**Product:** a pneumatic two-finger parallel gripper for robots that load and unload heavy parts.

**Who needs it**
- Builders of robot cells for foundries and forges. Their adapters, fingers and switches already exist, and they service grippers on site.

**What it must do**
- Grip parts from outside, with 2,200 N at each finger at 6 bar
- Carry a 16 kg workpiece
- Travel 8 mm per jaw, both jaws moving together
- Close in 0.1 s, open in 0.2 s
- Open fully at 4 bar
- Keep at least 1,000 N of total grip for as long as the air is off

**Loads on each jaw**
- Fingers reaching up to 200 mm above the gripper's body
- 4,000 N along the gripper's axis
- 170 Nm about the travel, 180 Nm about the cross axis on top of the grip, 130 Nm about the gripper's axis

**Duty and surroundings**
- 12 million cycles in five years
- Fine grinding dust; clean purge air can be supplied

**Size and mass**
- At most 240 x 80 x 145 mm, jaws open
- At most 4.5 kg without fingers

**Must fit**
- Robot face: four M8 on 100 x 56 mm, two 12 mm locating sleeves; or M6 screws from the finger side
- Side mounting: two M8 screws 100 mm apart, 68 mm from the robot face, 14 mm sleeves
- Fingers: two M10 per jaw, 32 mm apart, 14 mm sleeves; each pair centred 55 mm from the middle when closed
- Air: filtered, 4 to 6.5 bar; G1/8 ports, plus hose-free M5 connections in the robot face, 74 mm apart and 27 mm off centre
- Switches, either kind: 4 mm magnetic, or 8 mm inductive with 1.5 mm range

**Making it**
- 600 a year
- The maker is a precision machine shop. Special cutters and jigs are possible, moulds and dies are not. One fitter builds each unit at a bench with a small press.

## Design

## What the grip asks of the piston

X is the jaw travel, Y the width, and Z runs up from the robot face. Three cases size the gripper:

- **Grip:** 2,200 N at each finger at 6 bar, after friction.
- **No air:** something must go on closing the jaws by itself.
- **Low air:** at 4 bar the piston must still overcome that something.

The guide's worst case is the whole grip at a finger's tip, 200 mm above the body's top at z = 117. That is 2,200 N x 220 mm = 484 Nm about the guide's middle, plus the rated 180 Nm: 664 Nm.

## Choosing the layout

| Question | Option | At the brief's limits | Result |
|---|---|---|---|
| Drive | One piston and a wedge that hooks both jaws | 21 mm of piston for 8 mm of jaw, 2.6 to 1 | Chosen |
| | A cylinder for each jaw, linked by a pinion | No gearing: (2,200 - 600 N of spring) / 0.6 MPa needs two bores of 58 mm | Fits, but doubles pistons, seals and springs |
| Piston | Oval, 78 x 56 | 3,950 mm² | Chosen |
| | Round, 80 mm body with 8 mm walls | 64 mm bore; about 1,880 N a finger with the same springs and friction, and stronger springs would not open at 4 bar (1,290 N) | Too weak |
| Grip without air | Closing springs | Permanent, and add to the grip | Chosen |
| | Check valve | Grip leaks away past the seals | Lost |
| Guide | Three ribs a side | 28 MPa peak | Chosen |
| | One ledge a side, 7.5 mm deep before it nears the mounting counterbores | 42 MPa peak | Wears sooner |

The oval lies along the jaw travel, where the guide needs the length anyway. The 8 mm front wall takes a 5 mm deep cable way and keeps 3 mm behind it, 2.4 at the bore's mouth.

## Force from air to finger

- Closing air at 6 bar: (3,952 - 314) mm² x 0.6 = 2,180 N.
- Springs: 830 N closed, 1,350 N open.
- Together, closed: 3,010 N. Without friction each jaw gets 3,010 x 2.625 / 2 = 3,950 N, so 2,200 N allows 44% loss.
- Without air, at the same loss: 830 x 2,200 / 3,010 = 607 N a finger.

Two nested springs, wound in opposite hands, work between 66 and 45 mm. The outer one reaches 8 x 850 x 43 / (π x 5³) x 1.16 = 860 MPa in shear, so both need peened valve wire.

## The wedge at its weakest position

Closed, the wedge head sinks into a pocket in the channel floor, which saves height. Only 8.3 mm of its slides then lies inside the jaws. At 6.5 bar each jaw takes up to 4,200 N on two lips 4.3 mm wide: 4,200 / (8.6 x 8.3) = 59 MPa. Wedge and jaws are therefore case-hardened to 60 HRC and ground.

The 20 mm rod runs in 21 mm of the housing's boss. Its seal sits low, which leaves a land of about 15 mm above it for side load.

## A guide for long fingers

Each jaw is 79.5 mm long. Its six ribs bear over 3.7 mm each, 22 mm in all, so the peak pressure is 6 x 664,000 / (22.2 x 79.5²) = 28 MPa. That bends the jaw's 4 mm rib roots to about 145 MPa and the housing's 4.5 mm teeth to about 62 MPa. The axial 4,000 N, 15 mm off the jaw's middle, adds little: up to 4.8 MPa.

## Keeping dust out and air in

A fixed top cover has a window for each jaw. A sliding cover travels with each jaw and overlaps its window by at least 3.5 mm at both ends of travel. An O-ring under the pad presses it down. Purge air enters at an M5 port and leaves under the sliders.

Port A feeds the room under the piston through a drilling and a notch; port B opens into the spring chamber. Closing at 210 mm/s pushes exhaust through the 4.2 mm drilling at 3,952 x 210 / 13.9 = 60 m/s. Both passages continue to the robot face, where plugs shut them. No wires run inside; cables of magnetic switches leave by the front cable way.

## Two ways to sense the jaws

The piston runs below the switch grooves, so two posts carry its magnets up to them. The magnets' middles travel from z = 60 to 81, inside grooves that end at 92.5. For inductive switches, a steel cam in each jaw passes 0.8 mm over the switch and adjusts over the full 8 mm.

## How the pieces are made at 600 a year

| Piece | Material | Process and what it asks |
|---|---|---|
| Housing | Aluminium 7075-T6 | Milled, guide broached, hard anodised; the guide runs straight through |
| Spring housing | Aluminium 7075-T6 | Milled, hard anodised, bore polished; R22 corners admit a stout cutter |
| End plates, intermediate jaws | Aluminium 7075-T6 | Milled, hard anodised |
| Piston | 42CrMo4, quenched and tempered | Milled, blackened |
| Base jaws | 16MnCr5 | Milled, hardened, ground; slits at the rib roots let the wheel run out |
| Wedge hook | 16MnCr5 | Milled, turned, hardened, ground |
| Spacer | 42CrMo4 | Turned, blackened |
| Springs | Spring steel | Coiled, peened |
| Magnet posts, sealing bolts | Aluminium 6061-T6 | Turned |
| Guide and centring sleeves | Stainless 420 | Turned |
| Switch cams | 11SMnPb30 | Milled, zinc plated |
| Switch clamps | Aluminium 7075-T6 | Milled, slit, anodised |
| Top cover | Stainless 304 | Laser cut, countersunk |
| Sliding covers | Acetal | Laser cut |

Screws, washer, dowel, magnets, NBR seals, plugs and label are bought. So will be the check valve, the pressure switch and the service jig's rods and nuts; the jig itself will be milled like the spring housing.

## Building it, and opening it again

1. Fit the rod and seam seals. Slide the jaws, with their cams, in from the ends.
2. Lower the wedge from above; its slides draw the jaws in.
3. From below, add spacer, springs and piston. A press holds the springs down while the M10 screw is tightened. A dowel aligns the oval piston with the wedge.
4. Fit the spring housing with four M5 screws. Both seam sleeves sit at the back, so it seats one way only.
5. Add end plates, clamps, top cover, sliders and pads.

With the finger off, a pad lifts away by hand and frees its sliding cover. Springs, rod seal, wedge and base jaws are changed with a service jig.

## Check against the brief

| Target | Verdict |
|---|---|
| 2,200 N a finger | Missed with 200 mm fingers if the guide's friction is 0.1: tilting takes 0.1 x 2 x 484,000 / 53 = 1,830 N, and 2,200 + 1,830 N is more than the 3,950 N a jaw gets. The guide needs a slicker coating or the piston more area. Shorter fingers are to be tested; the drive allows 44% loss |
| 1,000 N without air | To be tested; about 1,210 N expected at the closed end, where the springs are weakest, if the loss stays at 44%; 200 mm fingers lose more at a guide friction of 0.1, so they need the slicker coating here, as more piston area adds nothing without air |
| 16 kg | To be tested with the grip; at friction 0.1, two fingers hold 440 N against 157 N of weight |
| 8 mm per jaw, together | Met nominally: one wedge, stopped at both ends; play at the slides takes up to 0.06 mm |
| 0.1 s and 0.2 s | To be tested with the user's valve and the check valve for the closing air |
| Full opening at 4 bar | To be tested; 1,580 N against 1,350 N leaves 230 N for friction, so that of seals and guide must be calculated first |
| Jaw loads | To be tested; only the largest moment and the axial load are worked out above, and the 170 and 130 Nm must follow before release |
| 12 million cycles | To be tested; by the sum below, the piston's hub root reaches 0.55 of its limit. Springs, cylinder floor and guide teeth still need their fatigue sums |
| Dust | To be tested |
| 240 x 80 x 145 mm | Met by the gripper alone: 215 x 72 x 130.5, over open sliders and upper sleeves; a check valve screwed into port B needs more than the 8 mm of width left, so the buyer must allow for it |
| 4.5 kg | About 4.15 kg estimated, without the check valve; to be weighed with it |
| Mounting, finger and air interfaces | Met: M8 on 100 x 56 with 12 mm sleeves, and 6.8 mm holes for M6; side holes 100 apart at z = 68 and M10 threads 32 apart about x = 55, both with 14 mm sleeves; G1/8 ports, M5 air 74 apart and 27 off centre |
| Switches | Inductive gap 0.8 mm of 1.5, but that range is for an 8 mm target and the cam's lug is 3 mm long: to be tested, and the lug lengthened if need be; magnetic field to be tested |
| Service on site | To be tested with the service jig, which replaces the press for springs, rod seal, wedge and base jaws; pads and sliding covers come off by hand |

Trade-offs I accept:

- The springs hold outside grips only.
- The springs depend on their peening.
- The covers are not airtight, so heavy dust needs purge air.
- The side-mounting holes cross the vertical ones, so side screws and M6 screws from the finger side can't be used together.

## Parts that could fall, springs that could jump out

Three risks decide the piston's material and what is sent along with the gripper:

- Without air, friction of 0.1 holds only about 12 kg. A full 16 kg needs 0.13 or shaped fingers. Every gripper therefore needs a pilot-operated check valve and a pressure switch, neither of which is in the model yet. The valve sits at port B or ahead of its M5 connection in the robot face, whichever is fed, and the opening air pilots it. It traps the closing air until the switch, on the supply side, has made the robot set the part down; the manual must make this a condition of use, and the buyer's answer to it is still open. Leak time is to be tested. The valve has a hand bleed, to be opened before any service.
- In hard-anodised 7075-T6 the piston's hub root would be the tightest fatigue point. It would reach an estimated 0.88 of its limit with the jaws closed at 6 bar. With 2,365 N of air at 6.5 bar it would pass the limit in grips beyond half open: up to 0.88 x (2,365 + 1,350) / 3,010 = 1.09. The piston is therefore made of quenched and tempered 42CrMo4, which bears at least twice the alternating stress: 1.09 / 2 = 0.55. That adds 0.25 kg, where a thicker aluminium floor would cost spring room.
- On site there is no press to hold the springs' 830 N, so a service jig, still to be modelled, must come with every order. It is a spring housing with a 21 mm hole in its floor for the M10 screw and no counterbores for the housing screws, and four M5 threaded rods of 110 mm with nuts. Once the air is bled and the gripper's own spring housing is off, the wedge rests on its pocket's floor and holds the springs. The nuts then draw the jig up over the piston until it seats on the housing. Two guide sleeves 100 mm apart can take the screw's whole 83 Nm, at 830 / (12 x 4) = 17 MPa. With the screw out, the nuts are turned back evenly and let the piston down 103 - 66 = 37 mm, at 208 N a rod, until the springs are slack. That takes 12 + 40 + 5 + 37 = 94 mm of rod.

design.py (build123d, millimetres) builds the pieces and their assembly, and ends with product, the parts list, where each made piece names the folder of its shop programs. Its other words: bodies: what moves as one, the first standing still; joins: how the copies of a body hold; joints: a tree, each at 0 in the pose drawn; stops: copies that meet at the end of a range; couples: gears, screws, belts and cables; springs: their two ends; order: each copy with the way it comes from, and how far; show: about six seconds of the product at work; stands: false if it is held, hung or bolted down; mounted: what a wall, door or bench holds; yearly: how many are made in a year; spec: the ratings, loads, sizes and flows of such a product; aside: pushed off its place meanwhile; drives: what moves each axis; tools: tool points with their payload. Part 1 of 2:

FILE: design.py
"""Pneumatic two-finger parallel gripper, size 160: short stroke, closing springs, dust covers. Drawn closed."""

import math

from build123d import *


# Threads: name -> (major diameter, pitch, tap drill)
THREADS = {"M3": (3, 0.5, 2.5), "M4": (4, 0.7, 3.3), "M5": (5, 0.8, 4.2), "M8": (8, 1.25, 6.8), "M10": (10, 1.5, 8.5), "G1/8": (9.728, 0.907, 8.8)}
LEAD = 0.4  # lead-in chamfer of seats and spigots
EDGE = 0.3  # broken edges of the switch grooves and the cable way
SLEEVE_PLAY = 0.02  # all sleeves are slip fits, so much under their seats' size
SEAT_SPARE, GLUE_GAP = 0.2, 0.1  # room at the end of a sleeve or spigot, and round a glued magnet

# Body; heights are measured from the mounting face
WIDTH, HEAD_L, BLOCK_L = 72, 192, 125
SEAM_Z, STEP_Z, HEAD_Z, TOP_Z = 40, 47, 72, 117
STEP_L, STEP_PLAY = 86, 0.2
SEAM_GAP = 0.1  # the feet seat and the step stays clear, so the screws clamp solid metal
LAND_Z = STEP_Z - SEAM_GAP
BEVEL, CORNER_L = 7, 14
LABEL_L, LABEL_H, LABEL_DEEP, LABEL_T, LABEL_X, LABEL_Z, LABEL_EDGE = 45, 13, 0.8, 0.3, 40, 98.5, 0.2

# Robot face: M8 from below or M6 from above on 100 x 56, two 12 mm sleeves; side face: M8 with 14 mm sleeves
MOUNT_X, MOUNT_Y = 50, 28
MOUNT_HOLE, MOUNT_BORE, MOUNT_EDGE = 6.8, 11, 0.5
MOUNT_BORE_Z, MOUNT_THREAD = 80, 16
CROSS_Z, CROSS_HOLE, CROSS_BORE, CROSS_BORE_DEEP = 68, 9, 14, 15
GUIDE_SLEEVE_D, GUIDE_SLEEVE_BORE = 12, 8.5
SLEEVE_D, SLEEVE_BORE, SLEEVE_L, SLEEVE_SEAT = 14, 11, 8, 4
TIE_X, TIE_Y, TIE_L, TIE_HOLE, TIE_BORE, TIE_BORE_DEEP, TIE_TAP = 52, 13, 45, 5.5, 10, 5.5, (12.5, 15)  # four M5 screws hold the spring housing

# Air: G1/8 ports to ISO 16030, A (+x, opens) and B (-x, closes); M5 purge port; M5 hose-free connections in the robot face
PORT_X, PORT_Z, PORT_TAP, PORT_LEAD = 37, 58, (7.5, 11), 0.3
PURGE_Z, PURGE_THREAD = 98, 7
AIR_Y, AIR_D, AIR_THREAD, AIR_SEAT, PORT_B_DEEP = -27, 4.2, 10, 8, 28
NOTCH_D, NOTCH_H, NOTCH_PAST, NOTCH_LIFT = 32, 2.5, 1, 1.5  # joins passage A to the room under the piston, above the floor's radius
PLUG_L, PLUG_SUNK = 5, 0.3

# Grooves for 4 mm magnetic switches, and their cable way
SWITCH_X, SWITCH_Y, SWITCH_D, SWITCH_MOUTH, SWITCH_MOUTH_DEEP, SWITCH_Z = 3, -33.4, 4.2, 3, 3, 92.5
WAY_W, WAY_DEEP = 12, 5

# Multi-tooth guide
CHANNEL_W, CHANNEL_Z = 26, 87
RIB_OUT, RIB_TIP, RIB_PITCH, RIB_FLANK, RIB_Z, RIBS = 5.5, 2, 6.5, 15, 90.5, 3
FLANK_PLAY, SIDE_PLAY, FLOOR_PLAY, GUIDE_LEAD = 0.04, 0.15, 0.2, 1
RELIEF_W = 2.5  # slits at the roots of the jaw's ribs, in which the grinding wheel runs out
RIB_SLOPE = math.tan(math.radians(RIB_FLANK))
RIB_ZS = [RIB_Z + k * RIB_PITCH for k in range(RIBS)]
RELIEF_ZS = [RIB_Z + (k - 0.5) * RIB_PITCH for k in range(RIBS + 1)]

# Wedge drive; the stations of the slides are measured along x at the top of the wedge
JAW_STROKE, PISTON_STROKE = 8, 21
SLOPE = JAW_STROKE / PISTON_STROKE
WEDGE_W, WEDGE_H, WEDGE_TOP_Z, WEDGE_NECK_W, WEDGE_TOE, HOOK_R = 21, 16, 95.5, 11, 1, 0.5
WEDGE_CORE, WEDGE_HOOK, WEDGE_BACK = 6, 14, 22
SLIDE_PLAY, SLOT_PLAY, LIP_GAP = 0.03, 0.2, 1
ROD_D, ROD_PLAY, ROD_END_Z, ROD_TAP = 20, 0.05, 32, (31, 35)
ROD_LEAD_L, ROD_LEAD_ANGLE = 3, 20  # the cone that opens the rod seal
ROD_LEAD = ROD_LEAD_L * math.tan(math.radians(ROD_LEAD_ANGLE))
POCKET_L, POCKET_W, POCKET_R, POCKET_Z = 64, 23, 6.5, 79
WEDGE_LOW_Z = WEDGE_TOP_Z - WEDGE_H
SLOT_W, THROAT_W = WEDGE_W + 2 * SLOT_PLAY, WEDGE_NECK_W + 2 * (HOOK_R + SLOT_PLAY)
LIP_FRONT, LIP_BACK, SLOT_BACK = WEDGE_CORE + LIP_GAP, WEDGE_HOOK - SLIDE_PLAY, WEDGE_BACK + SLIDE_PLAY

# Cylinder; its mouth leads the quad ring in, which stands 0.32 over the bore
BORE_L, BORE_W, BORE_R, FLOOR_Z = 78, 56, 22, 5
ROOT_R = 1  # round the cylinder's floor and the piston's hub, which bend at every stroke
BORE_LEAD_L, BORE_LEAD_ANGLE = 2.4, 15
BORE_LEAD = BORE_LEAD_L * math.tan(math.radians(BORE_LEAD_ANGLE))

# Spring chamber. Its fuller back corners stop the magnet posts of a piston that is offered the wrong way round
CHAMBER_WALL, CHAMBER_BACK_R, ROOF_Z = 0.4, 33, 72

# The seam's O-ring lies in a closed groove of the housing, out of the piston's way; the groove's walls are measured from the bore
STATIC_CORD, STATIC_DEEP, SEAM_GROOVE_IN, SEAM_GROOVE_OUT = 1.5, 1.15, 0.5, 2.4

# The rod is guided over 21; its seal sits at the lower end, so a land of 15 takes the wedge's side load
ROD_SEAL_D, ROD_CORD, ROD_GROOVE_D, ROD_GROOVE_W, ROD_GROOVE_Z = 19.5, 2, 23.3, 2.6, 60.5

# Piston and spacer
PISTON_H, PISTON_PLAY, PISTON_FOOT_D, PISTON_FOOT_H = 20, 0.2, 30, 0.5
PISTON_LEAD = 2  # this chamfer clears the floor's radius, and leads the air from the notch under the piston
QUAD_CORD, QUAD_DEEP, QUAD_GROOVE_W, QUAD_Z = 2.62, 2.3, 3.2, 7
HUB_D, HUB_H, CUP_D, CUP_Z = 27, 22, 49, 4.5
PISTON_HUB_D = 26.5  # slimmer than spacer and boss, so that the inner spring seats beside its root radius
PISTON_SCREW_L, PISTON_HOLE, PISTON_BORE, PISTON_BORE_DEEP = 45, 10.5, 20.5, 12.5
WASHER_D, WASHER_T = 20, 2  # hardened; it spreads the 48 kN of the screw at 83 Nm to 270 MPa
PILOT_D, PILOT_H, PILOT_PLAY, ROD_SEAT = 22, 2, 0.05, 5
SPACER_Z = FLOOR_Z + HUB_H - PILOT_H
SPACER_H = ROD_END_Z + ROD_SEAT - SPACER_Z
BOSS_Z = SPACER_Z + SPACER_H + PISTON_STROKE

# An O-ring on the piston screw's plain shank keeps air from passing through the piston. Its gland opens toward the head, so no thread passes it there
SHANK_SEAL_D, SHANK_CORD, GLAND_D, GLAND_DEEP = 10, 1.5, 12.3, 2.4
GLAND_LEAD_L, GLAND_LEAD_ANGLE = 0.8, 30
GLAND_LEAD = GLAND_LEAD_L * math.tan(math.radians(GLAND_LEAD_ANGLE))

# A dowel through the spacer clocks the oval piston to the wedge, within 0.3 degrees: it stands in a hole of the hub and a slot across the rod's end.
# It only locates, as the clamped faces carry the torque; its centre keeps 1.5 diameters from the screw's hole
DOWEL_D, DOWEL_L, DOWEL_IN_HUB = 2, 12, 3
DOWEL_X = PISTON_HOLE / 2 + 1.5 * DOWEL_D
DOWEL_HOLE, DOWEL_REAMED, DOWEL_PILOT, DOWEL_DRILLED = 2.02, 3.3, 1.8, 3.9
ROD_SLOT_W, ROD_SLOT_DEEP = 2.05, 2.5

# At both ends the outer spring sits in a cup and the inner one round a hub
SPRING_Z, SPRING_TOP_Z = FLOOR_Z + CUP_Z, 75.5
SPRING_L = SPRING_TOP_Z - SPRING_Z

# The springs are of peened SiCr valve wire, wound in opposite hands. Shear stresses count the coil's curvature; each spring is drawn as a tube
OUTER_SPRING = {"wire": 5, "outer": 48, "active_coils": 5, "free_length": 98, "hand": "right"}  # 16 N/mm; 510 to 850 N; 520 to 860 MPa; 10 from solid
INNER_SPRING = {"wire": 3.8, "outer": 35.8, "active_coils": 7.5, "free_length": 103, "hand": "left"}  # 8.6 N/mm; 320 to 500 N; 555 to 865 MPa; 9 from solid

# The piston runs below the switch grooves, so two posts are screwed into it that carry its magnets, like poles up.
# Their middles run from z = 60 to 81, well inside the grooves' length; toward open the posts rise into blind holes in the roof
MAGNET_D, MAGNET_H = 5, 12
POST_X, POST_Y, POST_D, POST_HOLE, POST_HOLE_Z, POST_CLEAR = 17.5, -23.5, 7, 8, 88, 1
STUD_L, STUD_NECK_D, STUD_NECK_L, STUD_TAP = 7, 3, 1.5, (8, 9.5)
POST_KEY, POST_KEY_DEEP, POST_KEY_DRILLED = 3, 3, 4  # hexagon socket under the magnet
POST_Z = FLOOR_Z + PISTON_H
POST_H = POST_HOLE_Z - POST_CLEAR - PISTON_STROKE - POST_Z
POSTS = [(POST_X, POST_Y), (-POST_X, POST_Y)]

# Jaws, closed. Finger face: two M10 threads 32 apart with 14 mm sleeves
PAD_X, FINGER_PITCH = 55, 32
JAW_IN, JAW_STEP_X, JAW_OUT, JAW_LOW_Z, JAW_TOP_Z = 0.5, 28.5, 80, 116, 118.5
FINGER_TAP = (18, 21)
JAW_W = CHANNEL_W - 2 * SIDE_PLAY
JAW_Z = CHANNEL_Z + FLOOR_PLAY
FINGER_XS = (PAD_X - FINGER_PITCH / 2, PAD_X + FINGER_PITCH / 2)
PAD_L, PAD_W, PAD_R, PAD_T, PAD_TOP_Z, PAD_EDGE = 56, 31, 14, 3.9, 126.5, 0.5
NECK_L, NECK_W, NECK_PLAY, PAD_CORD = 50, 24, 0.3, 2.5
PAD_H = PAD_TOP_Z - JAW_TOP_Z

# Switch cam, set by one screw that pulls and one that pushes
CAM_Y, CAM_Z = 3.5, 92
CAM_POCKET_X, CAM_POCKET_W, CAM_POCKET_Z, CAM_POCKET_R = 56, 16, 96.5, 2.5
CAM_L, CAM_H, CAM_PLAY, CAM_LUG_L, CAM_LUG_H, CAM_HOLE = 8, 7.8, 0.1, 3, 1.3, 4.5
CAM_SCREW_L, CAM_LOCK_L, CAM_TAP = 25, 16, (15.5, 18)
CAM_W = CAM_POCKET_W - 2 * CAM_PLAY
CAM_TOP = CAM_POCKET_Z - CAM_PLAY - CAM_Z

# Clamp for an 8 mm inductive switch, holding a sealing bolt. One screw fixes its solid side to the block, and the other pinches its slit side.
# Both lie at half its height, where drill and tap clear the overhang; its top lies against the overhang, so it cannot turn
CLAMP_T, CLAMP_W, CLAMP_H, CLAMP_EDGE, CLAMP_SLIT = 12, 24, 15, 1, 1
CLAMP_SCREW_Y, CLAMP_BORE, CLAMP_BORE_DEEP, CLAMP_TAP = 7.5, 6, 4.5, (5.5, 6.5)
CLAMP_SCREW_L, PINCH_SCREW_L, PINCH_BORE_DEEP = 12, 8, 3.2
SENSOR_D, SENSOR_HOLE, SENSOR_PLAY, BOLT_L, BOLT_HEAD_D, BOLT_HEAD_H = 8, 8.2, 0.04, 29, 10, 1.5
SENSOR_STOP_Z, SENSOR_WINDOW = 86.5, 7  # the switch is pushed home against this step, 0.8 under the cam's lug
SENSOR_X = (BLOCK_L + CLAMP_T) / 2
CAM_XS = [SENSOR_X - CAM_LUG_L / 2 - opened for opened in (JAW_STROKE, 0)]  # the right cam reports open, the left one closed; both can be set anywhere between
CLAMP_Z = HEAD_Z - CLAMP_H / 2

# Dust covers. They are not airtight: purge air leaves under the sliders
PLATE_T, PLATE_W, PLATE_Z, PLATE_EDGE = 7, 55, 82, 1
KEY_PLUG_SUNK = 1.5  # the key holes are tapped M5, and shut by set screws once the cams are set
PLATE_SCREW_Y, PLATE_SCREW_Z, PLATE_BORE, PLATE_BORE_DEEP = 22.5, 87, 7.5, 4.2
PLATE_SCREW_L, PLATE_TAP = 10, (9, 11)
COVER_W, COVER_T, COVER_PLAY, COVER_NOTCH = 48, 2, 0.2, 12
COVER_L = HEAD_L + 2 * PLATE_T
COVER_TOP_Z = TOP_Z + COVER_T
WINDOW_IN, WINDOW_OUT, WINDOW_W, WINDOW_R = 28, 96, 26.4, 0.5
COVER_MID, COVER_END = (21.5, 16), (99, 18.5)
COVER_SCREW_L, COVER_HEAD, COVER_SINK, COVER_TAP = 8, 6.72, 6.8, (7.5, 9)
COVER_SUNK = (COVER_SINK - COVER_HEAD) / 2
SLIDER_L, SLIDER_W, SLIDER_T, SLIDER_R = 89, 34, 1.5, 4
M3_HOLE, M4_HOLE = 3.4, 4.5

BELOW = (Align.CENTER, Align.CENTER, Align.MAX)
ABOVE = (Align.CENTER, Align.CENTER, Align.MIN)
FRONT = Plane.XZ.offset(WIDTH / 2)
BACK = Plane((0, WIDTH / 2, 0), x_dir=(1, 0, 0), z_dir=(0, 1, 0))
ENDS = [Rot(0, 0, 0), Rot(0, 0, 180)]


def four(x, y):
    return [(x, y), (-x, y), (-x, -y), (x, -y)]


MOUNTS = four(MOUNT_X, MOUNT_Y)
SLEEVED_MOUNTS = MOUNTS[::2]
SEAM_SLEEVES = MOUNTS[:2]  # both at the back, so that the spring housing seats one way round only
AIR_WAYS = [(PORT_X, AIR_Y), (-PORT_X, AIR_Y)]
COVER_SCREWS = four(*COVER_MID) + four(*COVER_END)
BORE_CORNER = Vector(BORE_L / 2 - BORE_R, BORE_R - BORE_W / 2)
NOTCH_WAY = (Vector(*AIR_WAYS[0]) - BORE_CORNER).normalized()
NOTCH_AT = Vector(*AIR_WAYS[0]) - NOTCH_WAY * (NOTCH_D / 2 - NOTCH_PAST)


def underside(z):
    """A face at height z that looks down; its y runs the other way."""
    return Plane((0, 0, z), x_dir=(1, 0, 0), z_dir=(0, 0, -1))


def flipped(points):
    """Points as seen from below."""
    return [(x, -y) for x, y in points]


def oval(grow=0.0):
    """Length, width and corner radius of the cylinder's bore, grown all round."""
    return BORE_L + 2 * grow, BORE_W + 2 * grow, BORE_R + grow


def chamber_corners():
    """The spring chamber's corners (x, y, radius), anticlockwise from the front right."""
    length, width, radius = oval(-CHAMBER_WALL)
    x, y = length / 2, width / 2
    return [(x, -y, radius), (x, y, CHAMBER_BACK_R), (-x, y, CHAMBER_BACK_R), (-x, -y, radius)]


def slant(station, z):
    """Where a wedge face lies at height z, with the jaws closed."""
    return station + (WEDGE_TOP_Z - z) * SLOPE


def slanted_band(inner, outer, low, high):
    return [(slant(inner, low), low), (slant(outer, low), low), (slant(outer, high), high), (slant(inner, high), high)]


def guide_outline(low, high, side_play=0.0, flank_play=0.0):
    """The guide's section in (y, z): the channel, or with play the jaw."""
    side, tip = CHANNEL_W / 2 - side_play, CHANNEL_W / 2 + RIB_OUT - side_play
    at_tip = RIB_TIP / 2 + side_play * RIB_SLOPE - flank_play
    at_root = at_tip + RIB_OUT * RIB_SLOPE
    half = [(side, low)]
    for z in RIB_ZS:
        half += [(side, z - at_root), (tip, z - at_tip), (tip, z + at_tip), (side, z + at_root)]
    half.append((side, high))
    return half + [(-y, z) for y, z in reversed(half)]


def head_outline():
    x, y = HEAD_L / 2, WIDTH / 2
    half = [(x - CORNER_L, -y), (x, BEVEL - y), (x, y - BEVEL), (x - CORNER_L, y)]
    return half + [(-a, -b) for a, b in half]


def hole(d, deep, lead=0.0):
    """A hole below each current location, with a chamfer at its mouth."""
    Cylinder(d / 2, deep, align=BELOW, mode=Mode.SUBTRACT)
    if lead:
        Cone(d / 2, d / 2 + lead, lead, align=BELOW, mode=Mode.SUBTRACT)


def drilled_hole(d, deep):
    """A blind hole that ends in the point of a 140 degree drill."""
    hole(d, deep)
    with Locations((0, 0, -deep)):
        Cone(0, d / 2, d / 2 * math.tan(math.radians(20)), align=BELOW, mode=Mode.SUBTRACT)


def tapped(thread, deep, drilled, lead=0.0):
    major, _, core = THREADS[thread]
    hole(major, deep, lead)
    hole(core, drilled)


def make_housing():
    with BuildPart() as housing:
        with BuildSketch(Plane.XY.offset(HEAD_Z)):
            Polygon(*head_outline(), align=None)
        extrude(amount=TOP_Z - HEAD_Z)
        with BuildSketch(Plane.YZ):
            Polygon((WIDTH / 2, TOP_Z - BEVEL), (WIDTH / 2, TOP_Z), (WIDTH / 2 - BEVEL, TOP_Z), align=None)
            mirror(about=Plane.YZ)
        extrude(amount=HEAD_L / 2, both=True, mode=Mode.SUBTRACT)
        with Locations((0, 0, SEAM_Z)):
            Box(BLOCK_L, WIDTH, HEAD_Z - SEAM_Z, align=ABOVE)
            Box(STEP_L, WIDTH, STEP_Z - SEAM_Z, align=ABOVE, mode=Mode.SUBTRACT)

        # Groove for the seam's O-ring, spring chamber, spring seat, rod guide and holes for the magnet posts
        with BuildSketch(Plane.XY.offset(STEP_Z)):
            RectangleRounded(*oval(SEAM_GROOVE_OUT))
            RectangleRounded(*oval(SEAM_GROOVE_IN), mode=Mode.SUBTRACT)
        extrude(amount=STATIC_DEEP - SEAM_GAP, mode=Mode.SUBTRACT)
        with BuildSketch(Plane.XY.offset(STEP_Z)) as chamber:
            Polygon(*[corner[:2] for corner in chamber_corners()], align=None)
            for x, y, radius in chamber_corners():
                fillet(chamber.vertices().sort_by_distance((x, y))[0], radius)
        extrude(amount=ROOF_Z - STEP_Z, mode=Mode.SUBTRACT)
        with Locations(underside(ROOF_Z)):
            hole(CUP_D, SPRING_TOP_Z - ROOF_Z)
            with Locations(*flipped(POSTS)):
                hole(POST_HOLE, POST_HOLE_Z - ROOF_Z)
        with Locations((0, 0, BOSS_Z)):
            Cylinder(HUB_D / 2, SPRING_TOP_Z - BOSS_Z, align=ABOVE)
        chamfer(housing.edges(Select.LAST).sort_by(Axis.Z)[0], LEAD)
        with Locations((0, 0, ROD_GROOVE_Z)):
            Cylinder(ROD_GROOVE_D / 2, ROD_GROOVE_W, align=ABOVE, mode=Mode.SUBTRACT)

        # Guide channel, with a lead-in at each end and a pocket for the wedge in its floor
        with BuildSketch(Plane.YZ):
            Polygon(*guide_outline(CHANNEL_Z, TOP_Z), align=None)
        extrude(amount=HEAD_L / 2, both=True, mode=Mode.SUBTRACT)
        with BuildSketch(Plane.XY.offset(CHANNEL_Z)):
            with Locations(*ENDS):
                Polygon(*[(HEAD_L / 2 - back, side * (CHANNEL_W / 2 + GUIDE_LEAD - back)) for back, side in ((0, -1), (0, 1), (GUIDE_LEAD, 1), (GUIDE_LEAD, -1))], align=None)
        extrude(amount=TOP_Z - CHANNEL_Z, mode=Mode.SUBTRACT)
        with BuildSketch(Plane.XY.offset(POCKET_Z)):
            RectangleRounded(POCKET_L, POCKET_W, POCKET_R)
        extrude(amount=CHANNEL_Z - POCKET_Z, mode=Mode.SUBTRACT)
        with Locations((0, 0, POCKET_Z)):
            hole(ROD_D, POCKET_Z - BOSS_Z, LEAD)
        with Locations((SENSOR_X, 0, CHANNEL_Z), (-SENSOR_X, 0, CHANNEL_Z)):
            hole(SENSOR_WINDOW, CHANNEL_Z - HEAD_Z)
        with Locations((SENSOR_X, 0, SENSOR_STOP_Z), (-SENSOR_X, 0, SENSOR_STOP_Z)):
            hole(SENSOR_HOLE, SENSOR_STOP_Z - HEAD_Z)

        # Holes from above and below
        with Locations(*[(x, y, TOP_Z) for x, y in MOUNTS]):
            hole(MOUNT_BORE, TOP_Z - MOUNT_BORE_Z)
        chamfer([edge for edge in housing.edges(Select.LAST) if edge.geom_type != GeomType.LINE and edge.center().Z > TOP_Z - BEVEL], MOUNT_EDGE)
        with Locations(Plane.XY.offset(TOP_Z)):
            with Locations(*MOUNTS):
                hole(MOUNT_HOLE, TOP_Z - SEAM_Z)
            with Locations(*four(*COVER_MID)):
                tapped("M3", *COVER_TAP)
        with Locations(underside(SEAM_Z)):
            with Locations(*flipped(SEAM_SLEEVES)):
                hole(GUIDE_SLEEVE_D, SLEEVE_SEAT + SEAT_SPARE, LEAD)
            with Locations(*four(TIE_X, TIE_Y)):
                tapped("M5", *TIE_TAP)
        with Locations(underside(STEP_Z)):
            with Locations(*flipped(AIR_WAYS)):
                hole(AIR_D, PORT_Z - STEP_Z)
            with Locations(*flipped([(SWITCH_X, SWITCH_Y), (-SWITCH_X, SWITCH_Y)])):
                drilled_hole(SWITCH_D, SWITCH_Z - STEP_Z)

        # Cross holes, ports, switch grooves and label recess
        with Locations(FRONT):
            with Locations((MOUNT_X, CROSS_Z), (-MOUNT_X, CROSS_Z)):
                hole(CROSS_BORE, CROSS_BORE_DEEP, LEAD)
                hole(CROSS_HOLE, WIDTH)
            with Locations((PORT_X, PORT_Z), (-PORT_X, PORT_Z)):
                tapped("G1/8", *PORT_TAP, PORT_LEAD)
            with Locations((-PORT_X, PORT_Z)):
                drilled_hole(AIR_D, PORT_B_DEEP)
            with Locations((0, PURGE_Z)):
                tapped("M5", PURGE_THREAD, WIDTH / 2, PORT_LEAD)
        with Locations(BACK):
            with Locations((MOUNT_X, -CROSS_Z), (-MOUNT_X, -CROSS_Z)):
                hole(SLEEVE_D, SLEEVE_SEAT, LEAD)  # seats for side mounting
        with BuildSketch(FRONT):
            with Locations((SWITCH_X, (SEAM_Z + SWITCH_Z) / 2), (-SWITCH_X, (SEAM_Z + SWITCH_Z) / 2)):
                SlotCenterToCenter(SWITCH_Z - SEAM_Z, SWITCH_MOUTH, rotation=90)
        extrude(amount=-SWITCH_MOUTH_DEEP, mode=Mode.SUBTRACT)
        chamfer([edge for edge in housing.edges(Select.LAST).group_by(Axis.Y)[0] if edge.center().Z > STEP_Z + EDGE], EDGE)
        with BuildSketch(FRONT):
            with Locations((LABEL_X, LABEL_Z)):
                SlotOverall(LABEL_L, LABEL_H)
        extrude(amount=-LABEL_DEEP, mode=Mode.SUBTRACT)
        chamfer(housing.edges(Select.LAST).group_by(Axis.Y)[0], LABEL_EDGE)

        # Threads for the end plates and the switch clamps
        for end in ENDS:
            with Locations(end * Plane.YZ.offset(HEAD_L / 2).location):
                with Locations((PLATE_SCREW_Y, PLATE_SCREW_Z), (-PLATE_SCREW_Y, PLATE_SCREW_Z)):
                    tapped("M4", *PLATE_TAP)
            with Locations(end * Plane.YZ.offset(BLOCK_L / 2).location):
                with Locations((CLAMP_SCREW_Y, CLAMP_Z)):
                    tapped("M3", *CLAMP_TAP)
    return housing.part


def make_spring_housing():
    with BuildPart() as housing:
        Box(BLOCK_L, WIDTH, SEAM_Z, align=ABOVE)
        Box(STEP_L - 2 * STEP_PLAY, WIDTH, LAND_Z, align=ABOVE)
        with Locations((0, (WAY_DEEP - WIDTH) / 2)):
            Box(WAY_W, WAY_DEEP, STEP_Z, align=ABOVE, mode=Mode.SUBTRACT)
        chamfer(housing.edges(Select.LAST).filter_by(Axis.Z).group_by(Axis.Y)[0], EDGE)

        # Cylinder, with its lead-in and a notch that lets the air under the piston
        with BuildSketch(Plane.XY.offset(FLOOR_Z)):
            RectangleRounded(*oval())
        extrude(amount=LAND_Z - FLOOR_Z, mode=Mode.SUBTRACT)
        fillet(housing.edges(Select.LAST).group_by(Axis.Z)[0], ROOT_R)
        land = housing.faces().sort_by(Axis.Z)[-1]
        chamfer(land.inner_wires()[0].edges(), BORE_LEAD, BORE_LEAD_L, reference=land)
        with Locations((NOTCH_AT.X, NOTCH_AT.Y, FLOOR_Z + NOTCH_LIFT)):
            Cylinder(NOTCH_D / 2, NOTCH_H, align=ABOVE, mode=Mode.SUBTRACT)

        with Locations(Plane.XY.offset(STEP_Z)):
            with Locations(*AIR_WAYS):
                hole(AIR_SEAT, STATIC_DEEP)
        with Locations(Plane.XY.offset(SEAM_Z)):
            with Locations(*SEAM_SLEEVES):
                hole(GUIDE_SLEEVE_D, SLEEVE_SEAT, LEAD)
        with Locations(underside(0)):
            with Locations(*MOUNTS):
                tapped("M8", MOUNT_THREAD, SEAM_Z)
            with Locations(*flipped(SLEEVED_MOUNTS)):
                hole(GUIDE_SLEEVE_D, SLEEVE_SEAT, LEAD)
            with Locations(*four(TIE_X, TIE_Y)):
                hole(TIE_BORE, TIE_BORE_DEEP)
                hole(TIE_HOLE, SEAM_Z)
            with Locations(*flipped(AIR_WAYS)):
                tapped("M5", AIR_THREAD, STEP_Z)
    return housing.part


def make_base_jaw():
    with BuildPart() as jaw:
        with BuildSketch(Plane.YZ.offset(JAW_IN)):
            Polygon(*guide_outline(JAW_Z, JAW_TOP_Z, SIDE_PLAY, FLANK_PLAY), align=None)
        extrude(amount=JAW_OUT - JAW_IN)
        with Locations(*[(0, side * (JAW_W + RIB_OUT) / 2, z) for side in (1, -1) for z in RELIEF_ZS]):
            Box(2 * JAW_OUT, RIB_OUT, RELIEF_W, mode=Mode.SUBTRACT)
        with BuildSketch(Plane.XY.offset(JAW_Z)) as plan:
            with Locations(((JAW_IN + JAW_OUT) / 2, 0)):
                Rectangle(JAW_OUT - JAW_IN, JAW_W + 2 * RIB_OUT)
            chamfer(plan.vertices(), GUIDE_LEAD)
        extrude(amount=JAW_TOP_Z - JAW_Z, mode=Mode.INTERSECT)
        with Locations((0, 0, JAW_LOW_Z)):
            Box(2 * JAW_STEP_X, CHANNEL_W, JAW_TOP_Z - JAW_LOW_Z, align=ABOVE, mode=Mode.SUBTRACT)

        # Slanted T-slot: room for the wedge's core, throat between the lips, and the slide's way
        for inner, outer, width in ((-SLOT_BACK, LIP_FRONT, SLOT_W), (WEDGE_CORE, WEDGE_HOOK, THROAT_W), (LIP_BACK, SLOT_BACK, SLOT_W)):
            with BuildSketch(Plane.XZ):
                Polygon(*slanted_band(inner, outer, JAW_Z, JAW_LOW_Z), align=None)
            extrude(amount=width / 2, both=True, mode=Mode.SUBTRACT)

        # Pocket for the switch cam, open below and to the outer end
        with BuildSketch(Plane.XY.offset(JAW_Z)):
            with Locations((JAW_OUT, 0)):
                RectangleRounded(2 * (JAW_OUT - CAM_POCKET_X), CAM_POCKET_W, CAM_POCKET_R)
        extrude(amount=CAM_POCKET_Z - JAW_Z, mode=Mode.SUBTRACT)
        with Locations(Plane.YZ.offset(CAM_POCKET_X)):
            with Locations((-CAM_Y, CAM_Z)):
                tapped("M4", *CAM_TAP)

        with Locations(*[(x, 0, JAW_TOP_Z) for x in FINGER_XS]):
            hole(SLEEVE_D, SLEEVE_SEAT, LEAD)
            tapped("M10", *FINGER_TAP)
        with Locations((FINGER_XS[1], 0, JAW_TOP_Z)):
            hole(THREADS["M10"][2], JAW_TOP_Z - CAM_POCKET_Z)
    return jaw.part


def wedge_outline():
    low = WEDGE_LOW_Z
    half = [(slant(WEDGE_BACK, low) - 2 * WEDGE_TOE, low), (slant(WEDGE_BACK, low + WEDGE_TOE), low + WEDGE_TOE), (WEDGE_BACK, WEDGE_TOP_Z)]
    return half + [(-x, z) for x, z in reversed(half)]


def make_wedge_hook():
    low = WEDGE_LOW_Z
    with BuildPart() as wedge:
        with BuildSketch(Plane.XZ):
            Polygon(*wedge_outline(), align=None)
        extrude(amount=WEDGE_W / 2, both=True)
        for side in (1, -1):
            with BuildSketch(Plane.XZ.offset(side * WEDGE_W / 2)):
                Polygon(*slanted_band(WEDGE_CORE, WEDGE_HOOK, low, WEDGE_TOP_Z), align=None)
                mirror(about=Plane.YZ)
            extrude(amount=-side * (WEDGE_W - WEDGE_NECK_W) / 2, mode=Mode.SUBTRACT)
        roots = [edge for edge in wedge.edges() if edge.length > WEDGE_H and math.isclose(abs(edge.center().Y), WEDGE_NECK_W / 2)]
        fillet(roots, HOOK_R)
        with Locations((0, 0, ROD_END_Z)):
            Cylinder((ROD_D - ROD_PLAY) / 2, low - ROD_END_Z, align=ABOVE)
        fillet(wedge.edges(Select.LAST).filter_by(GeomType.CIRCLE).sort_by(Axis.Z)[-1], HOOK_R)
        rod_end = wedge.faces().sort_by(Axis.Z)[0]
        chamfer(rod_end.edges(), ROD_LEAD, ROD_LEAD_L, reference=rod_end)
        with Locations(underside(ROD_END_Z)):
            tapped("M10", *ROD_TAP, LEAD)
            Box(ROD_D, ROD_SLOT_W, ROD_SLOT_DEEP, align=BELOW, mode=Mode.SUBTRACT)
    return wedge.part


def make_piston():
    with BuildPart() as piston:
        with BuildSketch(Plane.XY.offset(PISTON_FOOT_H)):
            RectangleRounded(*oval(-PISTON_PLAY))
        extrude(amount=PISTON_H - PISTON_FOOT_H)
        chamfer(piston.edges().group_by(Axis.Z)[0], PISTON_LEAD)
        Cylinder(PISTON_FOOT_D / 2, PISTON_FOOT_H, align=ABOVE)
        Cylinder(PISTON_HUB_D / 2, HUB_H, align=ABOVE)
        with BuildSketch(Plane.XY.offset(QUAD_Z)):
            RectangleRounded(*oval())
            RectangleRounded(*oval(-QUAD_DEEP), mode=Mode.SUBTRACT)
        extrude(amount=QUAD_GROOVE_W / 2, both=True, mode=Mode.SUBTRACT)
        with BuildSketch(Plane.XY.offset(CUP_Z)):
            Circle(CUP_D / 2)
            Circle(PISTON_HUB_D / 2, mode=Mode.SUBTRACT)
        extrude(amount=PISTON_H - CUP_Z, mode=Mode.SUBTRACT)
        fillet(piston.edges(Select.LAST).filter_by(GeomType.CIRCLE).group_by(Axis.Z)[0].sort_by(SortBy.RADIUS)[0], ROOT_R)
        with Locations((0, 0, HUB_H)):
            hole(PILOT_D, PILOT_H, LEAD)
            hole(PISTON_HOLE, HUB_H)
        with Locations((DOWEL_X, 0, HUB_H - PILOT_H)):
            hole(DOWEL_HOLE, DOWEL_REAMED)
            hole(DOWEL_PILOT, DOWEL_DRILLED)
        with Locations(*[(x, y, PISTON_H) for x, y in POSTS]):
            tapped("M4", *STUD_TAP)
        with Locations(underside(0)):
            hole(PISTON_BORE, PISTON_BORE_DEEP)
        with Locations(underside(PISTON_BORE_DEEP)):
            hole(GLAND_D, GLAND_DEEP)
            Cone(GLAND_D / 2, GLAND_D / 2 + GLAND_LEAD, GLAND_LEAD_L, align=BELOW, mode=Mode.SUBTRACT)
    return piston.part


def make_magnet_post():
    with BuildPart() as post:
        Cylinder(POST_D / 2, POST_H, align=ABOVE)
        Cylinder(STUD_NECK_D / 2, STUD_NECK_L, align=BELOW)
        with Locations((0, 0, -STUD_L)):
            Cylinder(THREADS["M4"][0] / 2, STUD_L - STUD_NECK_L, align=ABOVE)
        rims = post.edges().filter_by(GeomType.CIRCLE).sort_by(Axis.Z)
        chamfer([rims[0], rims[-1]], LEAD)
        with Locations((0, 0, POST_H)):
            hole(MAGNET_D + GLUE_GAP, MAGNET_H)
            hole(POST_KEY, MAGNET_H + POST_KEY_DRILLED)
        socket(POST_KEY, POST_KEY_DEEP, POST_H - MAGNET_H)
    return post.part


def make_spacer():
    """Its origin lies on the pilot's face, which bears on the piston; the shoulder stays clear."""
    with BuildPart() as spacer:
        Cylinder((PILOT_D - PILOT_PLAY) / 2, SPACER_H, align=ABOVE)
        with Locations((0, 0, SPACER_H)):
            Cylinder(HUB_D / 2, SPACER_H - PILOT_H - SEAT_SPARE, align=BELOW)
        rims = spacer.edges().filter_by(GeomType.CIRCLE)
        chamfer([*rims.group_by(SortBy.RADIUS)[-1], rims.sort_by(Axis.Z)[0]], LEAD)
        with Locations((0, 0, SPACER_H)):
            hole(ROD_D, ROD_SEAT, LEAD)
            hole(PISTON_HOLE, SPACER_H)
        with Locations((DOWEL_X, 0, SPACER_H - ROD_SEAT)):
            hole(DOWEL_D, SPACER_H - ROD_SEAT)
    return spacer.part


def coil(spring):
    with BuildPart() as tube:
        with BuildSketch():
            Circle(spring["outer"] / 2)
            Circle(spring["outer"] / 2 - spring["wire"], mode=Mode.SUBTRACT)
        extrude(amount=SPRING_L)
    return tube.part


def make_outer_spring():
    return coil(OUTER_SPRING)


def make_inner_spring():
    return coil(INNER_SPRING)


def make_intermediate_jaw():
    with BuildPart() as pad:
        with BuildSketch(Plane.XY.offset(PAD_H)):
            RectangleRounded(PAD_L, PAD_W, PAD_R)
        extrude(amount=-PAD_T)
        chamfer(pad.edges().group_by(Axis.Z)[-1], PAD_EDGE)
        with BuildSketch():
            SlotOverall(NECK_L, NECK_W)
        extrude(amount=PAD_H - PAD_T)
        chamfer(pad.edges().group_by(Axis.Z)[0], LEAD)
        with Locations(Plane.XY.offset(PAD_H), underside(0)):
            with GridLocations(FINGER_PITCH, 0, 2, 1):
                hole(SLEEVE_D, PAD_H, LEAD)
    return pad.part


def sleeve(outside, inside):
    with BuildPart() as ring:
        Cylinder(outside / 2, SLEEVE_L, align=ABOVE)
        chamfer(ring.edges().filter_by(GeomType.CIRCLE), LEAD)
        Hole(inside / 2)
    return ring.part


def make_centring_sleeve():
    return sleeve(SLEEVE_D - SLEEVE_PLAY, SLEEVE_BORE)


def make_guide_sleeve():
    return sleeve(GUIDE_SLEEVE_D - SLEEVE_PLAY, GUIDE_SLEEVE_BORE)


def make_switch_cam():
    """Its origin lies between the two screws, on the face toward the wedge."""
    with BuildPart() as cam:
        with Locations((CAM_L / 2, 0, CAM_TOP)):
            Box(CAM_L, CAM_W, CAM_H, align=BELOW)
        with Locations((CAM_LUG_L / 2, 0, CAM_TOP - CAM_H)):
            Box(CAM_LUG_L, CAM_W, CAM_LUG_H, align=BELOW)
        with Locations(Plane.YZ.offset(CAM_L)):
            with Locations((-CAM_Y, 0)):
                hole(CAM_HOLE, CAM_L)
            with Locations((CAM_Y, 0)):
                tapped("M4", CAM_L, CAM_L)
    return cam.part


def make_switch_clamp():
    with BuildPart() as clamp:
        Box(CLAMP_T, CLAMP_W, CLAMP_H)
        chamfer(clamp.edges().filter_by(Axis.X), CLAMP_EDGE)
        Hole(SENSOR_D / 2)
        with Locations((0, -CLAMP_W / 4)):
            Box(CLAMP_SLIT, CLAMP_W / 2, CLAMP_H, mode=Mode.SUBTRACT)
        with Locations(Plane.YZ.offset(CLAMP_T / 2)):
            with Locations((CLAMP_SCREW_Y, 0)):
                hole(CLAMP_BORE, CLAMP_BORE_DEEP)
                hole(M3_HOLE, CLAMP_T)
            with Locations((-CLAMP_SCREW_Y, 0)):
                hole(CLAMP_BORE, PINCH_BORE_DEEP)
                hole(M3_HOLE, CLAMP_T / 2)
                tapped("M3", CLAMP_T, CLAMP_T)
    return clamp.part


def make_sealing_bolt():
    with BuildPart() as bolt:
        Cylinder((SENSOR_D - SENSOR_PLAY) / 2, BOLT_L, align=ABOVE)
        Cylinder(BOLT_HEAD_D / 2, BOLT_HEAD_H, align=BELOW)
        chamfer(bolt.edges().sort_by(Axis.Z)[-1], LEAD)
    return bolt.part


def make_end_plate():
    """Its origin lies on the face that meets the housing, level with the housing's top."""
    with BuildPart() as plate:
        with Locations((PLATE_T / 2, 0, COVER_T)):
            Box(PLATE_T, PLATE_W, COVER_TOP_Z - PLATE_Z, align=BELOW)
        chamfer(plate.edges().filter_by(Axis.X), PLATE_EDGE)
        with Locations((PLATE_T / 2, 0, 0)):
            Box(PLATE_T, COVER_W + 2 * COVER_PLAY, COVER_T, align=ABOVE, mode=Mode.SUBTRACT)
        with Locations(*[(COVER_END[0] - HEAD_L / 2, side * COVER_END[1]) for side in (1, -1)]):
            tapped("M3", *COVER_TAP)
        with Locations(Plane.YZ.offset(PLATE_T)):
            with Locations(*[(side * PLATE_SCREW_Y, PLATE_SCREW_Z - TOP_Z) for side in (1, -1)]):
                hole(PLATE_BORE, PLATE_BORE_DEEP)
                hole(M4_HOLE, PLATE_T)
            with Locations(*[(side * CAM_Y, CAM_Z - TOP_Z) for side in (1, -1)]):
                tapped("M5", PLATE_T, PLATE_T)
    return plate.part


def make_top_cover():
    with BuildPart() as cover:
        with BuildSketch():
            Rectangle(COVER_L, COVER_W)
            with Locations(*MOUNTS):
                Circle(COVER_NOTCH / 2, mode=Mode.SUBTRACT)
            with GridLocations(WINDOW_IN + WINDOW_OUT, 0, 2, 1):
                RectangleRounded(WINDOW_OUT - WINDOW_IN, WINDOW_W, WINDOW_R, mode=Mode.SUBTRACT)
        extrude(amount=COVER_T)
        with Locations(*[(x, y, COVER_T) for x, y in COVER_SCREWS]):
            hole(M3_HOLE, COVER_T, (COVER_SINK - M3_HOLE) / 2)
    return cover.part


def make_sliding_cover():
    with BuildPart() as slider:
        with BuildSketch():
            RectangleRounded(SLIDER_L, SLIDER_W, SLIDER_R)
            SlotOverall(NECK_L + 2 * NECK_PLAY, NECK_W + 2 * NECK_PLAY, mode=Mode.SUBTRACT)
        extrude(amount=SLIDER_T)
    return slider.part


# Bought parts; the seals are drawn unsqueezed

def make_label():
    with BuildPart() as label:
        with BuildSketch():
            SlotOverall(LABEL_L - 2 * LABEL_T, LABEL_H - 2 * LABEL_T)
        extrude(amount=LABEL_T)
    return label.part


def make_magnet():
    with BuildPart() as magnet:
        Cylinder(MAGNET_D / 2, MAGNET_H, align=ABOVE)
    return magnet.part


def make_dowel():
    with BuildPart() as dowel:
        Cylinder(DOWEL_D / 2, DOWEL_L, align=ABOVE)  # ISO 2338 m6
        chamfer(dowel.edges().filter_by(GeomType.CIRCLE), DOWEL_D / 10)
    return dowel.part


def make_washer():
    with BuildPart() as washer:
        Cylinder(WASHER_D / 2, WASHER_T, align=ABOVE)  # ISO 7089
        Hole(PISTON_HOLE / 2)
    return washer.part


def socket(across, deep, z):
    """The hexagon socket of a screw whose top lies at z."""
    with BuildSketch(Plane.XY.offset(z)) as hexagon:
        RegularPolygon(across / 2, 6, major_radius=False)
    extrude(hexagon.sketch, amount=-deep, mode=Mode.SUBTRACT)


def make_cap_screw(d, length):
    head, key = {3: (5.5, 2.5), 4: (7, 3), 5: (8.5, 4), 10: (16, 8)}[d]  # ISO 4762
    with BuildPart() as screw:
        Cylinder(head / 2, d, align=ABOVE)
        Cylinder(d / 2, length, align=BELOW)
        ends = screw.edges().filter_by(GeomType.CIRCLE).sort_by(Axis.Z)
        chamfer([ends[0], ends[-1]], d / 10)
        socket(key, 0.55 * d, d)
    return screw.part


def make_cover_screw():
    d, head, key = 3, COVER_HEAD, 2  # ISO 10642
    with BuildPart() as screw:
        Cone(d / 2, head / 2, (head - d) / 2, align=BELOW)
        Cylinder(d / 2, COVER_SCREW_L, align=BELOW)
        chamfer(screw.edges().sort_by(Axis.Z)[0], d / 10)
        socket(key, 1.3, 0)
    return screw.part


def make_set_screw(d, length):
    with BuildPart() as screw:
        Cylinder(d / 2, length, align=BELOW)
        chamfer(screw.edges().sort_by(Axis.Z)[0], 0.6)
        socket(d / 2, 2, 0)  # ISO 4026
    return screw.part


def make_o_ring(bore, cord):
    with BuildPart() as ring:
        Torus((bore + cord) / 2, cord / 2)
    return ring.part


def make_oval_ring(length, width, radius, cord, lobed=False):
    """An O-ring or a quad ring as it lies in an oval groove; the sizes are those of its middle line."""
    with BuildSketch() as middle:
        if 2 * radius < width:
            RectangleRounded(length, width, radius)
        else:
            SlotOverall(length, width)
    with BuildPart() as ring:
        with BuildSketch(Plane.YZ):
            with Locations((width / 2, 0)):
                if lobed:
                    RectangleRounded(cord, cord, cord / 5)
                    with PolarLocations(0.65 * cord, 4):
                        Circle(cord / 4, mode=Mode.SUBTRACT)
                else:
                    Circle(cord / 2)
        sweep(path=middle.wire())
    return ring.part

if __name__ == "__main__":
    DOWN, OUTWARD, FORWARD = Rot(180, 0, 0), Rot(0, 90, 0), Rot(90, 0, 0)
    jaw, pad, slider, cam = make_base_jaw(), make_intermediate_jaw(), make_sliding_cover(), make_switch_cam()
    plate, clamp, bolt = make_end_plate(), make_switch_clamp(), make_sealing_bolt()
    centring_sleeve, guide_sleeve = make_centring_sleeve(), make_guide_sleeve()
    post, magnet = make_magnet_post(), make_magnet()
    tie_screw, plate_screw, cam_screw = make_cap_screw(5, TIE_L), make_cap_screw(4, PLATE_SCREW_L), make_cap_screw(4, CAM_SCREW_L)
    clamp_screw, pinch_screw, cover_screw = make_cap_screw(3, CLAMP_SCREW_L), make_cap_screw(3, PINCH_SCREW_L), make_cover_screw()
    plug, cam_lock = make_set_screw(5, PLUG_L), make_set_screw(4, CAM_LOCK_L)
    passage_seal = make_o_ring(AIR_SEAT - 2 * STATIC_CORD, STATIC_CORD)
    pad_seal = make_oval_ring(NECK_L + PAD_CORD, NECK_W + PAD_CORD, (NECK_W + PAD_CORD) / 2, PAD_CORD)
    seam_seal = make_oval_ring(*oval((SEAM_GROOVE_IN + SEAM_GROOVE_OUT) / 2), STATIC_CORD)
    quad_ring = make_oval_ring(*oval(-QUAD_DEEP / 2), QUAD_CORD, lobed=True)
    passage_seal_z, washer_z, clamp_face = STEP_Z - STATIC_DEEP / 2, FLOOR_Z + PISTON_BORE_DEEP - WASHER_T, BLOCK_L / 2 + CLAMP_T
    assembly = Compound(children=[
        Location() * make_housing(),  # Housing-1
        Location() * make_spring_housing(),  # Spring housing-1
        *[end * jaw for end in ENDS],  # Base jaw
        Location() * make_wedge_hook(),  # Wedge hook-1
        Pos(0, 0, SPACER_Z) * make_spacer(),  # Spacer-1
        Pos(DOWEL_X, 0, SPACER_Z - DOWEL_IN_HUB) * make_dowel(),  # Dowel-1
        Pos(0, 0, FLOOR_Z) * make_piston(),  # Piston-1
        Pos(0, 0, washer_z) * make_washer(),  # Piston washer-1
        Pos(0, 0, washer_z) * DOWN * make_cap_screw(10, PISTON_SCREW_L),  # Piston screw-1
        Pos(0, 0, washer_z + WASHER_T + GLAND_DEEP / 2) * make_o_ring(SHANK_SEAL_D, SHANK_CORD),  # Shank seal-1
        *[Pos(x, y, POST_Z) * post for x, y in POSTS],  # Magnet post
        *[Pos(x, y, POST_Z + POST_H - MAGNET_H) * magnet for x, y in POSTS],  # Magnet
        Pos(0, 0, SPRING_Z) * make_outer_spring(),  # Outer spring-1
        Pos(0, 0, SPRING_Z) * make_inner_spring(),  # Inner spring-1
        Pos(0, 0, FLOOR_Z + QUAD_Z) * quad_ring,  # Piston seal-1
        Pos(0, 0, ROD_GROOVE_Z + ROD_GROOVE_W / 2) * make_o_ring(ROD_SEAL_D, ROD_CORD),  # Rod seal-1
        Pos(0, 0, LAND_Z + STATIC_DEEP / 2) * seam_seal,  # Seam seal-1
        *[Pos(x, y, passage_seal_z) * passage_seal for x, y in AIR_WAYS],  # Passage seal
        *[Pos(x, y, SEAM_Z - SLEEVE_SEAT) * guide_sleeve for x, y in SEAM_SLEEVES],  # Guide sleeve
        *[Pos(x, y, TIE_BORE_DEEP) * DOWN * tie_screw for x, y in four(TIE_X, TIE_Y)],  # Housing screw
        *[Pos(x, y, PLUG_SUNK) * DOWN * plug for x, y in AIR_WAYS],  # Plug
        Pos(0, PLUG_SUNK - WIDTH / 2, PURGE_Z) * FORWARD * plug,  # Plug-3
        *[end * Pos(x, 0, CAM_Z) * cam for end, x in zip(ENDS, CAM_XS)],  # Switch cam
        *[end * Pos(x + CAM_L, -CAM_Y, CAM_Z) * OUTWARD * cam_screw for end, x in zip(ENDS, CAM_XS)],  # Cam screw
        *[end * Pos(CAM_POCKET_X + CAM_LOCK_L, CAM_Y, CAM_Z) * OUTWARD * cam_lock for end in ENDS],  # Cam lock screw
        *[end * Pos(HEAD_L / 2, 0, TOP_Z) * plate for end in ENDS],  # End plate
        *[end * Pos(COVER_L / 2 - PLATE_BORE_DEEP, side * PLATE_SCREW_Y, PLATE_SCREW_Z) * OUTWARD * plate_screw for end in ENDS for side in (1, -1)],  # End plate screw
        *[end * Pos(COVER_L / 2 - KEY_PLUG_SUNK, side * CAM_Y, CAM_Z) * OUTWARD * plug for end in ENDS for side in (1, -1)],  # Key hole plug
        Pos(0, 0, TOP_Z) * make_top_cover(),  # Top cover-1
        *[Pos(x, y, COVER_TOP_Z - COVER_SUNK) * cover_screw for x, y in COVER_SCREWS],  # Cover screw
        *[end * Pos(PAD_X, 0, COVER_TOP_Z) * slider for end in ENDS],  # Sliding cover
        *[end * Pos(PAD_X, 0, (COVER_TOP_Z + SLIDER_T + PAD_TOP_Z - PAD_T) / 2) * pad_seal for end in ENDS],  # Cover seal
        *[end * Pos(PAD_X, 0, JAW_TOP_Z) * pad for end in ENDS],  # Intermediate jaw
        *[end * Pos(x, 0, z - SLEEVE_SEAT) * centring_sleeve for z in (PAD_TOP_Z, JAW_TOP_Z) for end in ENDS for x in FINGER_XS],  # Centring sleeve
        *[end * Pos(SENSOR_X, 0, CLAMP_Z) * clamp for end in ENDS],  # Switch clamp
        *[end * Pos(clamp_face - CLAMP_BORE_DEEP, CLAMP_SCREW_Y, CLAMP_Z) * OUTWARD * clamp_screw for end in ENDS],  # Clamp screw
        *[end * Pos(clamp_face - PINCH_BORE_DEEP, -CLAMP_SCREW_Y, CLAMP_Z) * OUTWARD * pinch_screw for end in ENDS],  # Pinch screw
        *[end * Pos(SENSOR_X, 0, HEAD_Z - CLAMP_H) * bolt for end in ENDS],  # Sealing bolt
        Pos(LABEL_X, LABEL_DEEP - WIDTH / 2, LABEL_Z) * FORWARD * make_label(),  # Label-1
    ])


def copies(piece, *numbers):
    return [f"{piece}-{n}" for n in numbers]


def planned_thread(name, male, top, length):
    """A thread between two made pieces; it runs down from top."""
    major, pitch, _ = THREADS[name]
    return {"male": male, "d": major, "pitch": pitch, "from": list(top), "to": [*top[:2], top[2] - length]}


def pair(piece, n):
    """The two copies on side n."""
    return copies(piece, 2 * n - 1, 2 * n)


def upper_sleeves(n):
    return pair("Centring sleeve", n)


def lower_sleeves(n):
    return pair("Centring sleeve", n + 2)


def jaw_body(n):
    """All that moves with jaw n: 1 is on +x, 2 on -x."""
    single = ("Base jaw", "Switch cam", "Cam screw", "Cam lock screw", "Sliding cover", "Cover seal", "Intermediate jaw")
    return [f"{piece}-{n}" for piece in single] + lower_sleeves(n) + upper_sleeves(n)


BAR, MOST_BAR, LONGEST_FINGER, FINGER_FORCE = 6, 6.5, 200, 2200
BORE_AREA = BORE_L * BORE_W - (4 - math.pi) * BORE_R**2
ROD_SIDE_AREA = BORE_AREA - math.pi * ROD_D**2 / 4
CLOSING_FORCE = round(ROD_SIDE_AREA * BAR / 10)
JAW_SPREAD = math.ceil(slant(WEDGE_BACK, WEDGE_LOW_Z))
HARD_COAT = "#8b846d anodised aluminium"
SIDES = [(1, "right jaw", 1), (2, "left jaw", -1)]

product = {
    "name": "Pneumatic parallel gripper 160-2-AS-SD",
    "yearly": 600,
    "pieces": {
        "Housing": {"folder": "housing", "material": "aluminium 7075-T6", "finish": HARD_COAT},
        "Spring housing": {"folder": "spring_housing", "material": "aluminium 7075-T6", "finish": HARD_COAT},
        "Base jaw": {"folder": "base_jaw", "material": "case-hardening steel 16MnCr5", "finish": "blackened steel"},
        "Wedge hook": {"folder": "wedge_hook", "material": "case-hardening steel 16MnCr5", "finish": "steel"},
        "Spacer": {"folder": "spacer", "material": "alloy steel 42CrMo4", "finish": "blackened steel"},  # from quenched and tempered bar
        "Piston": {"folder": "piston", "material": "alloy steel 42CrMo4", "finish": "blackened steel",  # quenched and tempered, for the fatigue of its hub root
                   "threads": [planned_thread("M4", False, (x, y, PISTON_H), STUD_TAP[0]) for x, y in POSTS]},
        "Magnet post": {"folder": "magnet_post", "material": "aluminium 6061-T6", "finish": "aluminium",
                        "threads": [planned_thread("M4", True, (0, 0, -STUD_NECK_L), STUD_L - STUD_NECK_L)]},
        "Outer spring": {"folder": "outer_spring", "material": "spring steel", "finish": "dark grey phosphated steel"},
        "Inner spring": {"folder": "inner_spring", "material": "spring steel", "finish": "dark grey phosphated steel"},
        "Guide sleeve": {"folder": "guide_sleeve", "material": "stainless steel 420", "finish": "steel"},
        "Centring sleeve": {"folder": "centring_sleeve", "material": "stainless steel 420", "finish": "steel"},
        "Switch cam": {"folder": "switch_cam", "material": "free-cutting steel 11SMnPb30", "finish": "zinc steel"},
        "End plate": {"folder": "end_plate", "material": "aluminium 7075-T6", "finish": HARD_COAT},
        "Top cover": {"folder": "top_cover", "material": "stainless steel 304", "finish": "#6c6e71 stainless steel"},
        "Sliding cover": {"folder": "sliding_cover", "material": "acetal (POM)", "finish": "#77797d plastic"},
        "Intermediate jaw": {"folder": "intermediate_jaw", "material": "aluminium 7075-T6", "finish": HARD_COAT},
        "Switch clamp": {"folder": "switch_clamp", "material": "aluminium 7075-T6", "finish": "black anodised aluminium"},
        "Sealing bolt": {"folder": "sealing_bolt", "material": "aluminium 6061-T6", "finish": "aluminium"},
        "Piston screw": {"bought": f"ISO4762 M10x{PISTON_SCREW_L}"},  # class 12.9, 83 Nm
        "Piston washer": {"bought": "ISO7089 M10"},  # 300 HV
        "Dowel": {"bought": f"ISO2338 {DOWEL_D}x{DOWEL_L}"},
        "Housing screw": {"bought": f"ISO4762 M5x{TIE_L}"},  # 6 Nm
        "End plate screw": {"bought": f"ISO4762 M4x{PLATE_SCREW_L}", "finish": "stainless steel"},
        "Cam screw": {"bought": f"ISO4762 M4x{CAM_SCREW_L}"},
        "Cam lock screw": {"bought": f"ISO4026 M4x{CAM_LOCK_L}"},
        "Clamp screw": {"bought": f"ISO4762 M3x{CLAMP_SCREW_L}"},
        "Pinch screw": {"bought": f"ISO4762 M3x{PINCH_SCREW_L}"},
        "Cover screw": {"bought": f"ISO10642 M3x{COVER_SCREW_L}", "finish": "stainless steel"},
        "Plug": {"bought": f"ISO4026 M5x{PLUG_L}", "finish": "stainless steel"},
        "Key hole plug": {"bought": f"ISO4026 M5x{PLUG_L}"},
        "Magnet": {"bought": f"MAGNET {MAGNET_D}x{MAGNET_H}"},  # NdFeB N52: 4.5 mT in the grooves with the springs beside it, for switches of 2 to 3 mT
        "Rod seal": {"bought": f"ORING {ROD_SEAL_D}x{ROD_CORD}", "material": "rubber NBR"},
        "Shank seal": {"bought": f"ORING {SHANK_SEAL_D}x{SHANK_CORD}", "material": "rubber NBR"},
        "Passage seal": {"bought": f"ORING 5x{STATIC_CORD}", "material": "rubber NBR"},
        "Seam seal": {"bought": "O-ring NBR 70, 73 x 1.5", "material": "rubber NBR", "finish": "black rubber", "grams": 0.5},
        "Cover seal": {"bought": "O-ring NBR 70, 40 x 2.5", "material": "rubber NBR", "finish": "black rubber", "grams": 0.8},
        "Piston seal": {"bought": "quad ring NBR 70, 67.95 x 2.62", "material": "rubber NBR", "finish": "black rubber", "grams": 1.6},
        "Label": {"bought": "self-adhesive foil label 44.4 x 12.4", "material": "aluminium 1050-H14", "finish": "#1f4670 paint", "grams": 0.4},
    },
    "bodies": {
        "housing": ["Housing-1"],
        "piston": ["Piston-1", "Piston seal-1", "Spacer-1", "Dowel-1", "Wedge hook-1", "Piston screw-1", "Piston washer-1", "Shank seal-1", *copies("Magnet post", 1, 2), *copies("Magnet", 1, 2)],
        **{name: jaw_body(n) for n, name, _ in SIDES},
    },
    "joins": [
        *[[f"Magnet-{n}", f"Magnet post-{n}", "glue"] for n in (1, 2)],
        ["Dowel-1", "Spacer-1", "press"],
        ["Label-1", "Housing-1", "glue"],
        # The plugs are set in anaerobic thread sealant, and the magnet posts and all screws but those of the cams and the pinch screws in medium thread locker
        *[[plug, "Spring housing-1", "glue"] for plug in copies("Plug", 1, 2)],
        ["Plug-3", "Housing-1", "glue"],
        *[[plug, f"End plate-{n}", "glue"] for n in (1, 2) for plug in pair("Key hole plug", n)],
        # The user's finger screws clamp each intermediate jaw and trap its four sleeves; with the finger off, it lifts away by hand and frees the covers
        *[[copy, f"Base jaw-{n}", "rests"] for n in (1, 2) for copy in (*lower_sleeves(n), f"Intermediate jaw-{n}")],
        *[[upper, lower, "rests"] for n in (1, 2) for upper, lower in zip(upper_sleeves(n), lower_sleeves(n))],
        *[[f"Sealing bolt-{n}", f"Switch clamp-{n}", "clamp"] for n in (1, 2)],
    ],
    "joints": [
        {"name": "piston", "type": "slide", "on": "housing", "moves": "piston", "at": [0, 0, ROOF_Z], "axis": [0, 0, 1], "range": [0, PISTON_STROKE]},
        *[{"name": name, "type": "slide", "on": "housing", "moves": name, "at": [side * JAW_OUT / 2, 0, RIB_ZS[1]], "axis": [side, 0, 0], "range": [0, JAW_STROKE]} for _, name, side in SIDES],
    ],
    "couples": [{"follows": name, "drive": "piston", "ratio": SLOPE, "between": [f"Base jaw-{n}", "Wedge hook-1"]} for n, name, _ in SIDES],
    "stands": False,
    "mounted": ["Spring housing-1"],
    "stops": [
        {"joint": "piston", "at": 0, "between": ["Piston-1", "Spring housing-1"]},
        {"joint": "piston", "at": PISTON_STROKE, "between": ["Spacer-1", "Housing-1"]},
    ],
    "springs": [{"copy": spring, "from": ["piston", [0, 0, SPRING_Z]], "to": ["housing", [0, 0, SPRING_TOP_Z]]} for spring in ("Outer spring-1", "Inner spring-1")],
    # Supply: air at 4 to 6.5 bar from an outside 5/2 valve. A feeds the room under the piston (2370 N at 6 bar), B the spring chamber (2180 N).
    # The springs add 830 N closed and 1350 N open, so 4 bar (1580 N) opens the jaws fully. Switches and their cables are the user's: no wires run inside.
    # The ratings are the closing forces of the air alone, and the speed is that of closing; opening against the springs takes twice as long
    "drives": [{"joint": "piston", "by": ["Spring housing-1", "Piston-1"], "rated": CLOSING_FORCE, "peak": round(ROD_SIDE_AREA * MOST_BAR / 10), "speed": 210}],
    "tools": [{"on": "Intermediate jaw-1", "at": [PAD_X, 0, PAD_TOP_Z], "payload_kg": 16}],
    "order": [
        {"put": ["Housing-1"]},
        {"put": ["Rod seal-1", "Seam seal-1"], "from": [0, 0, -1], "travel": 25},
        *[step for n, name, side in SIDES for step in (
            {"group": name, "steps": [
                {"put": [f"Base jaw-{n}"]},
                {"put": [f"Switch cam-{n}"], "from": [side, 0, 0], "travel": 25},
                {"put": [f"Cam screw-{n}", f"Cam lock screw-{n}"], "from": [side, 0, 0], "travel": 45}]},
            {"put": [f"@{name}"], "from": [side, 0, 0], "travel": 100})],
        {"put": ["Wedge hook-1"], "from": [0, 0, 1], "travel": 90,
         "aside": {copy: [side * JAW_SPREAD, 0, 0] for n, _, side in SIDES for copy in jaw_body(n)[:4]}},
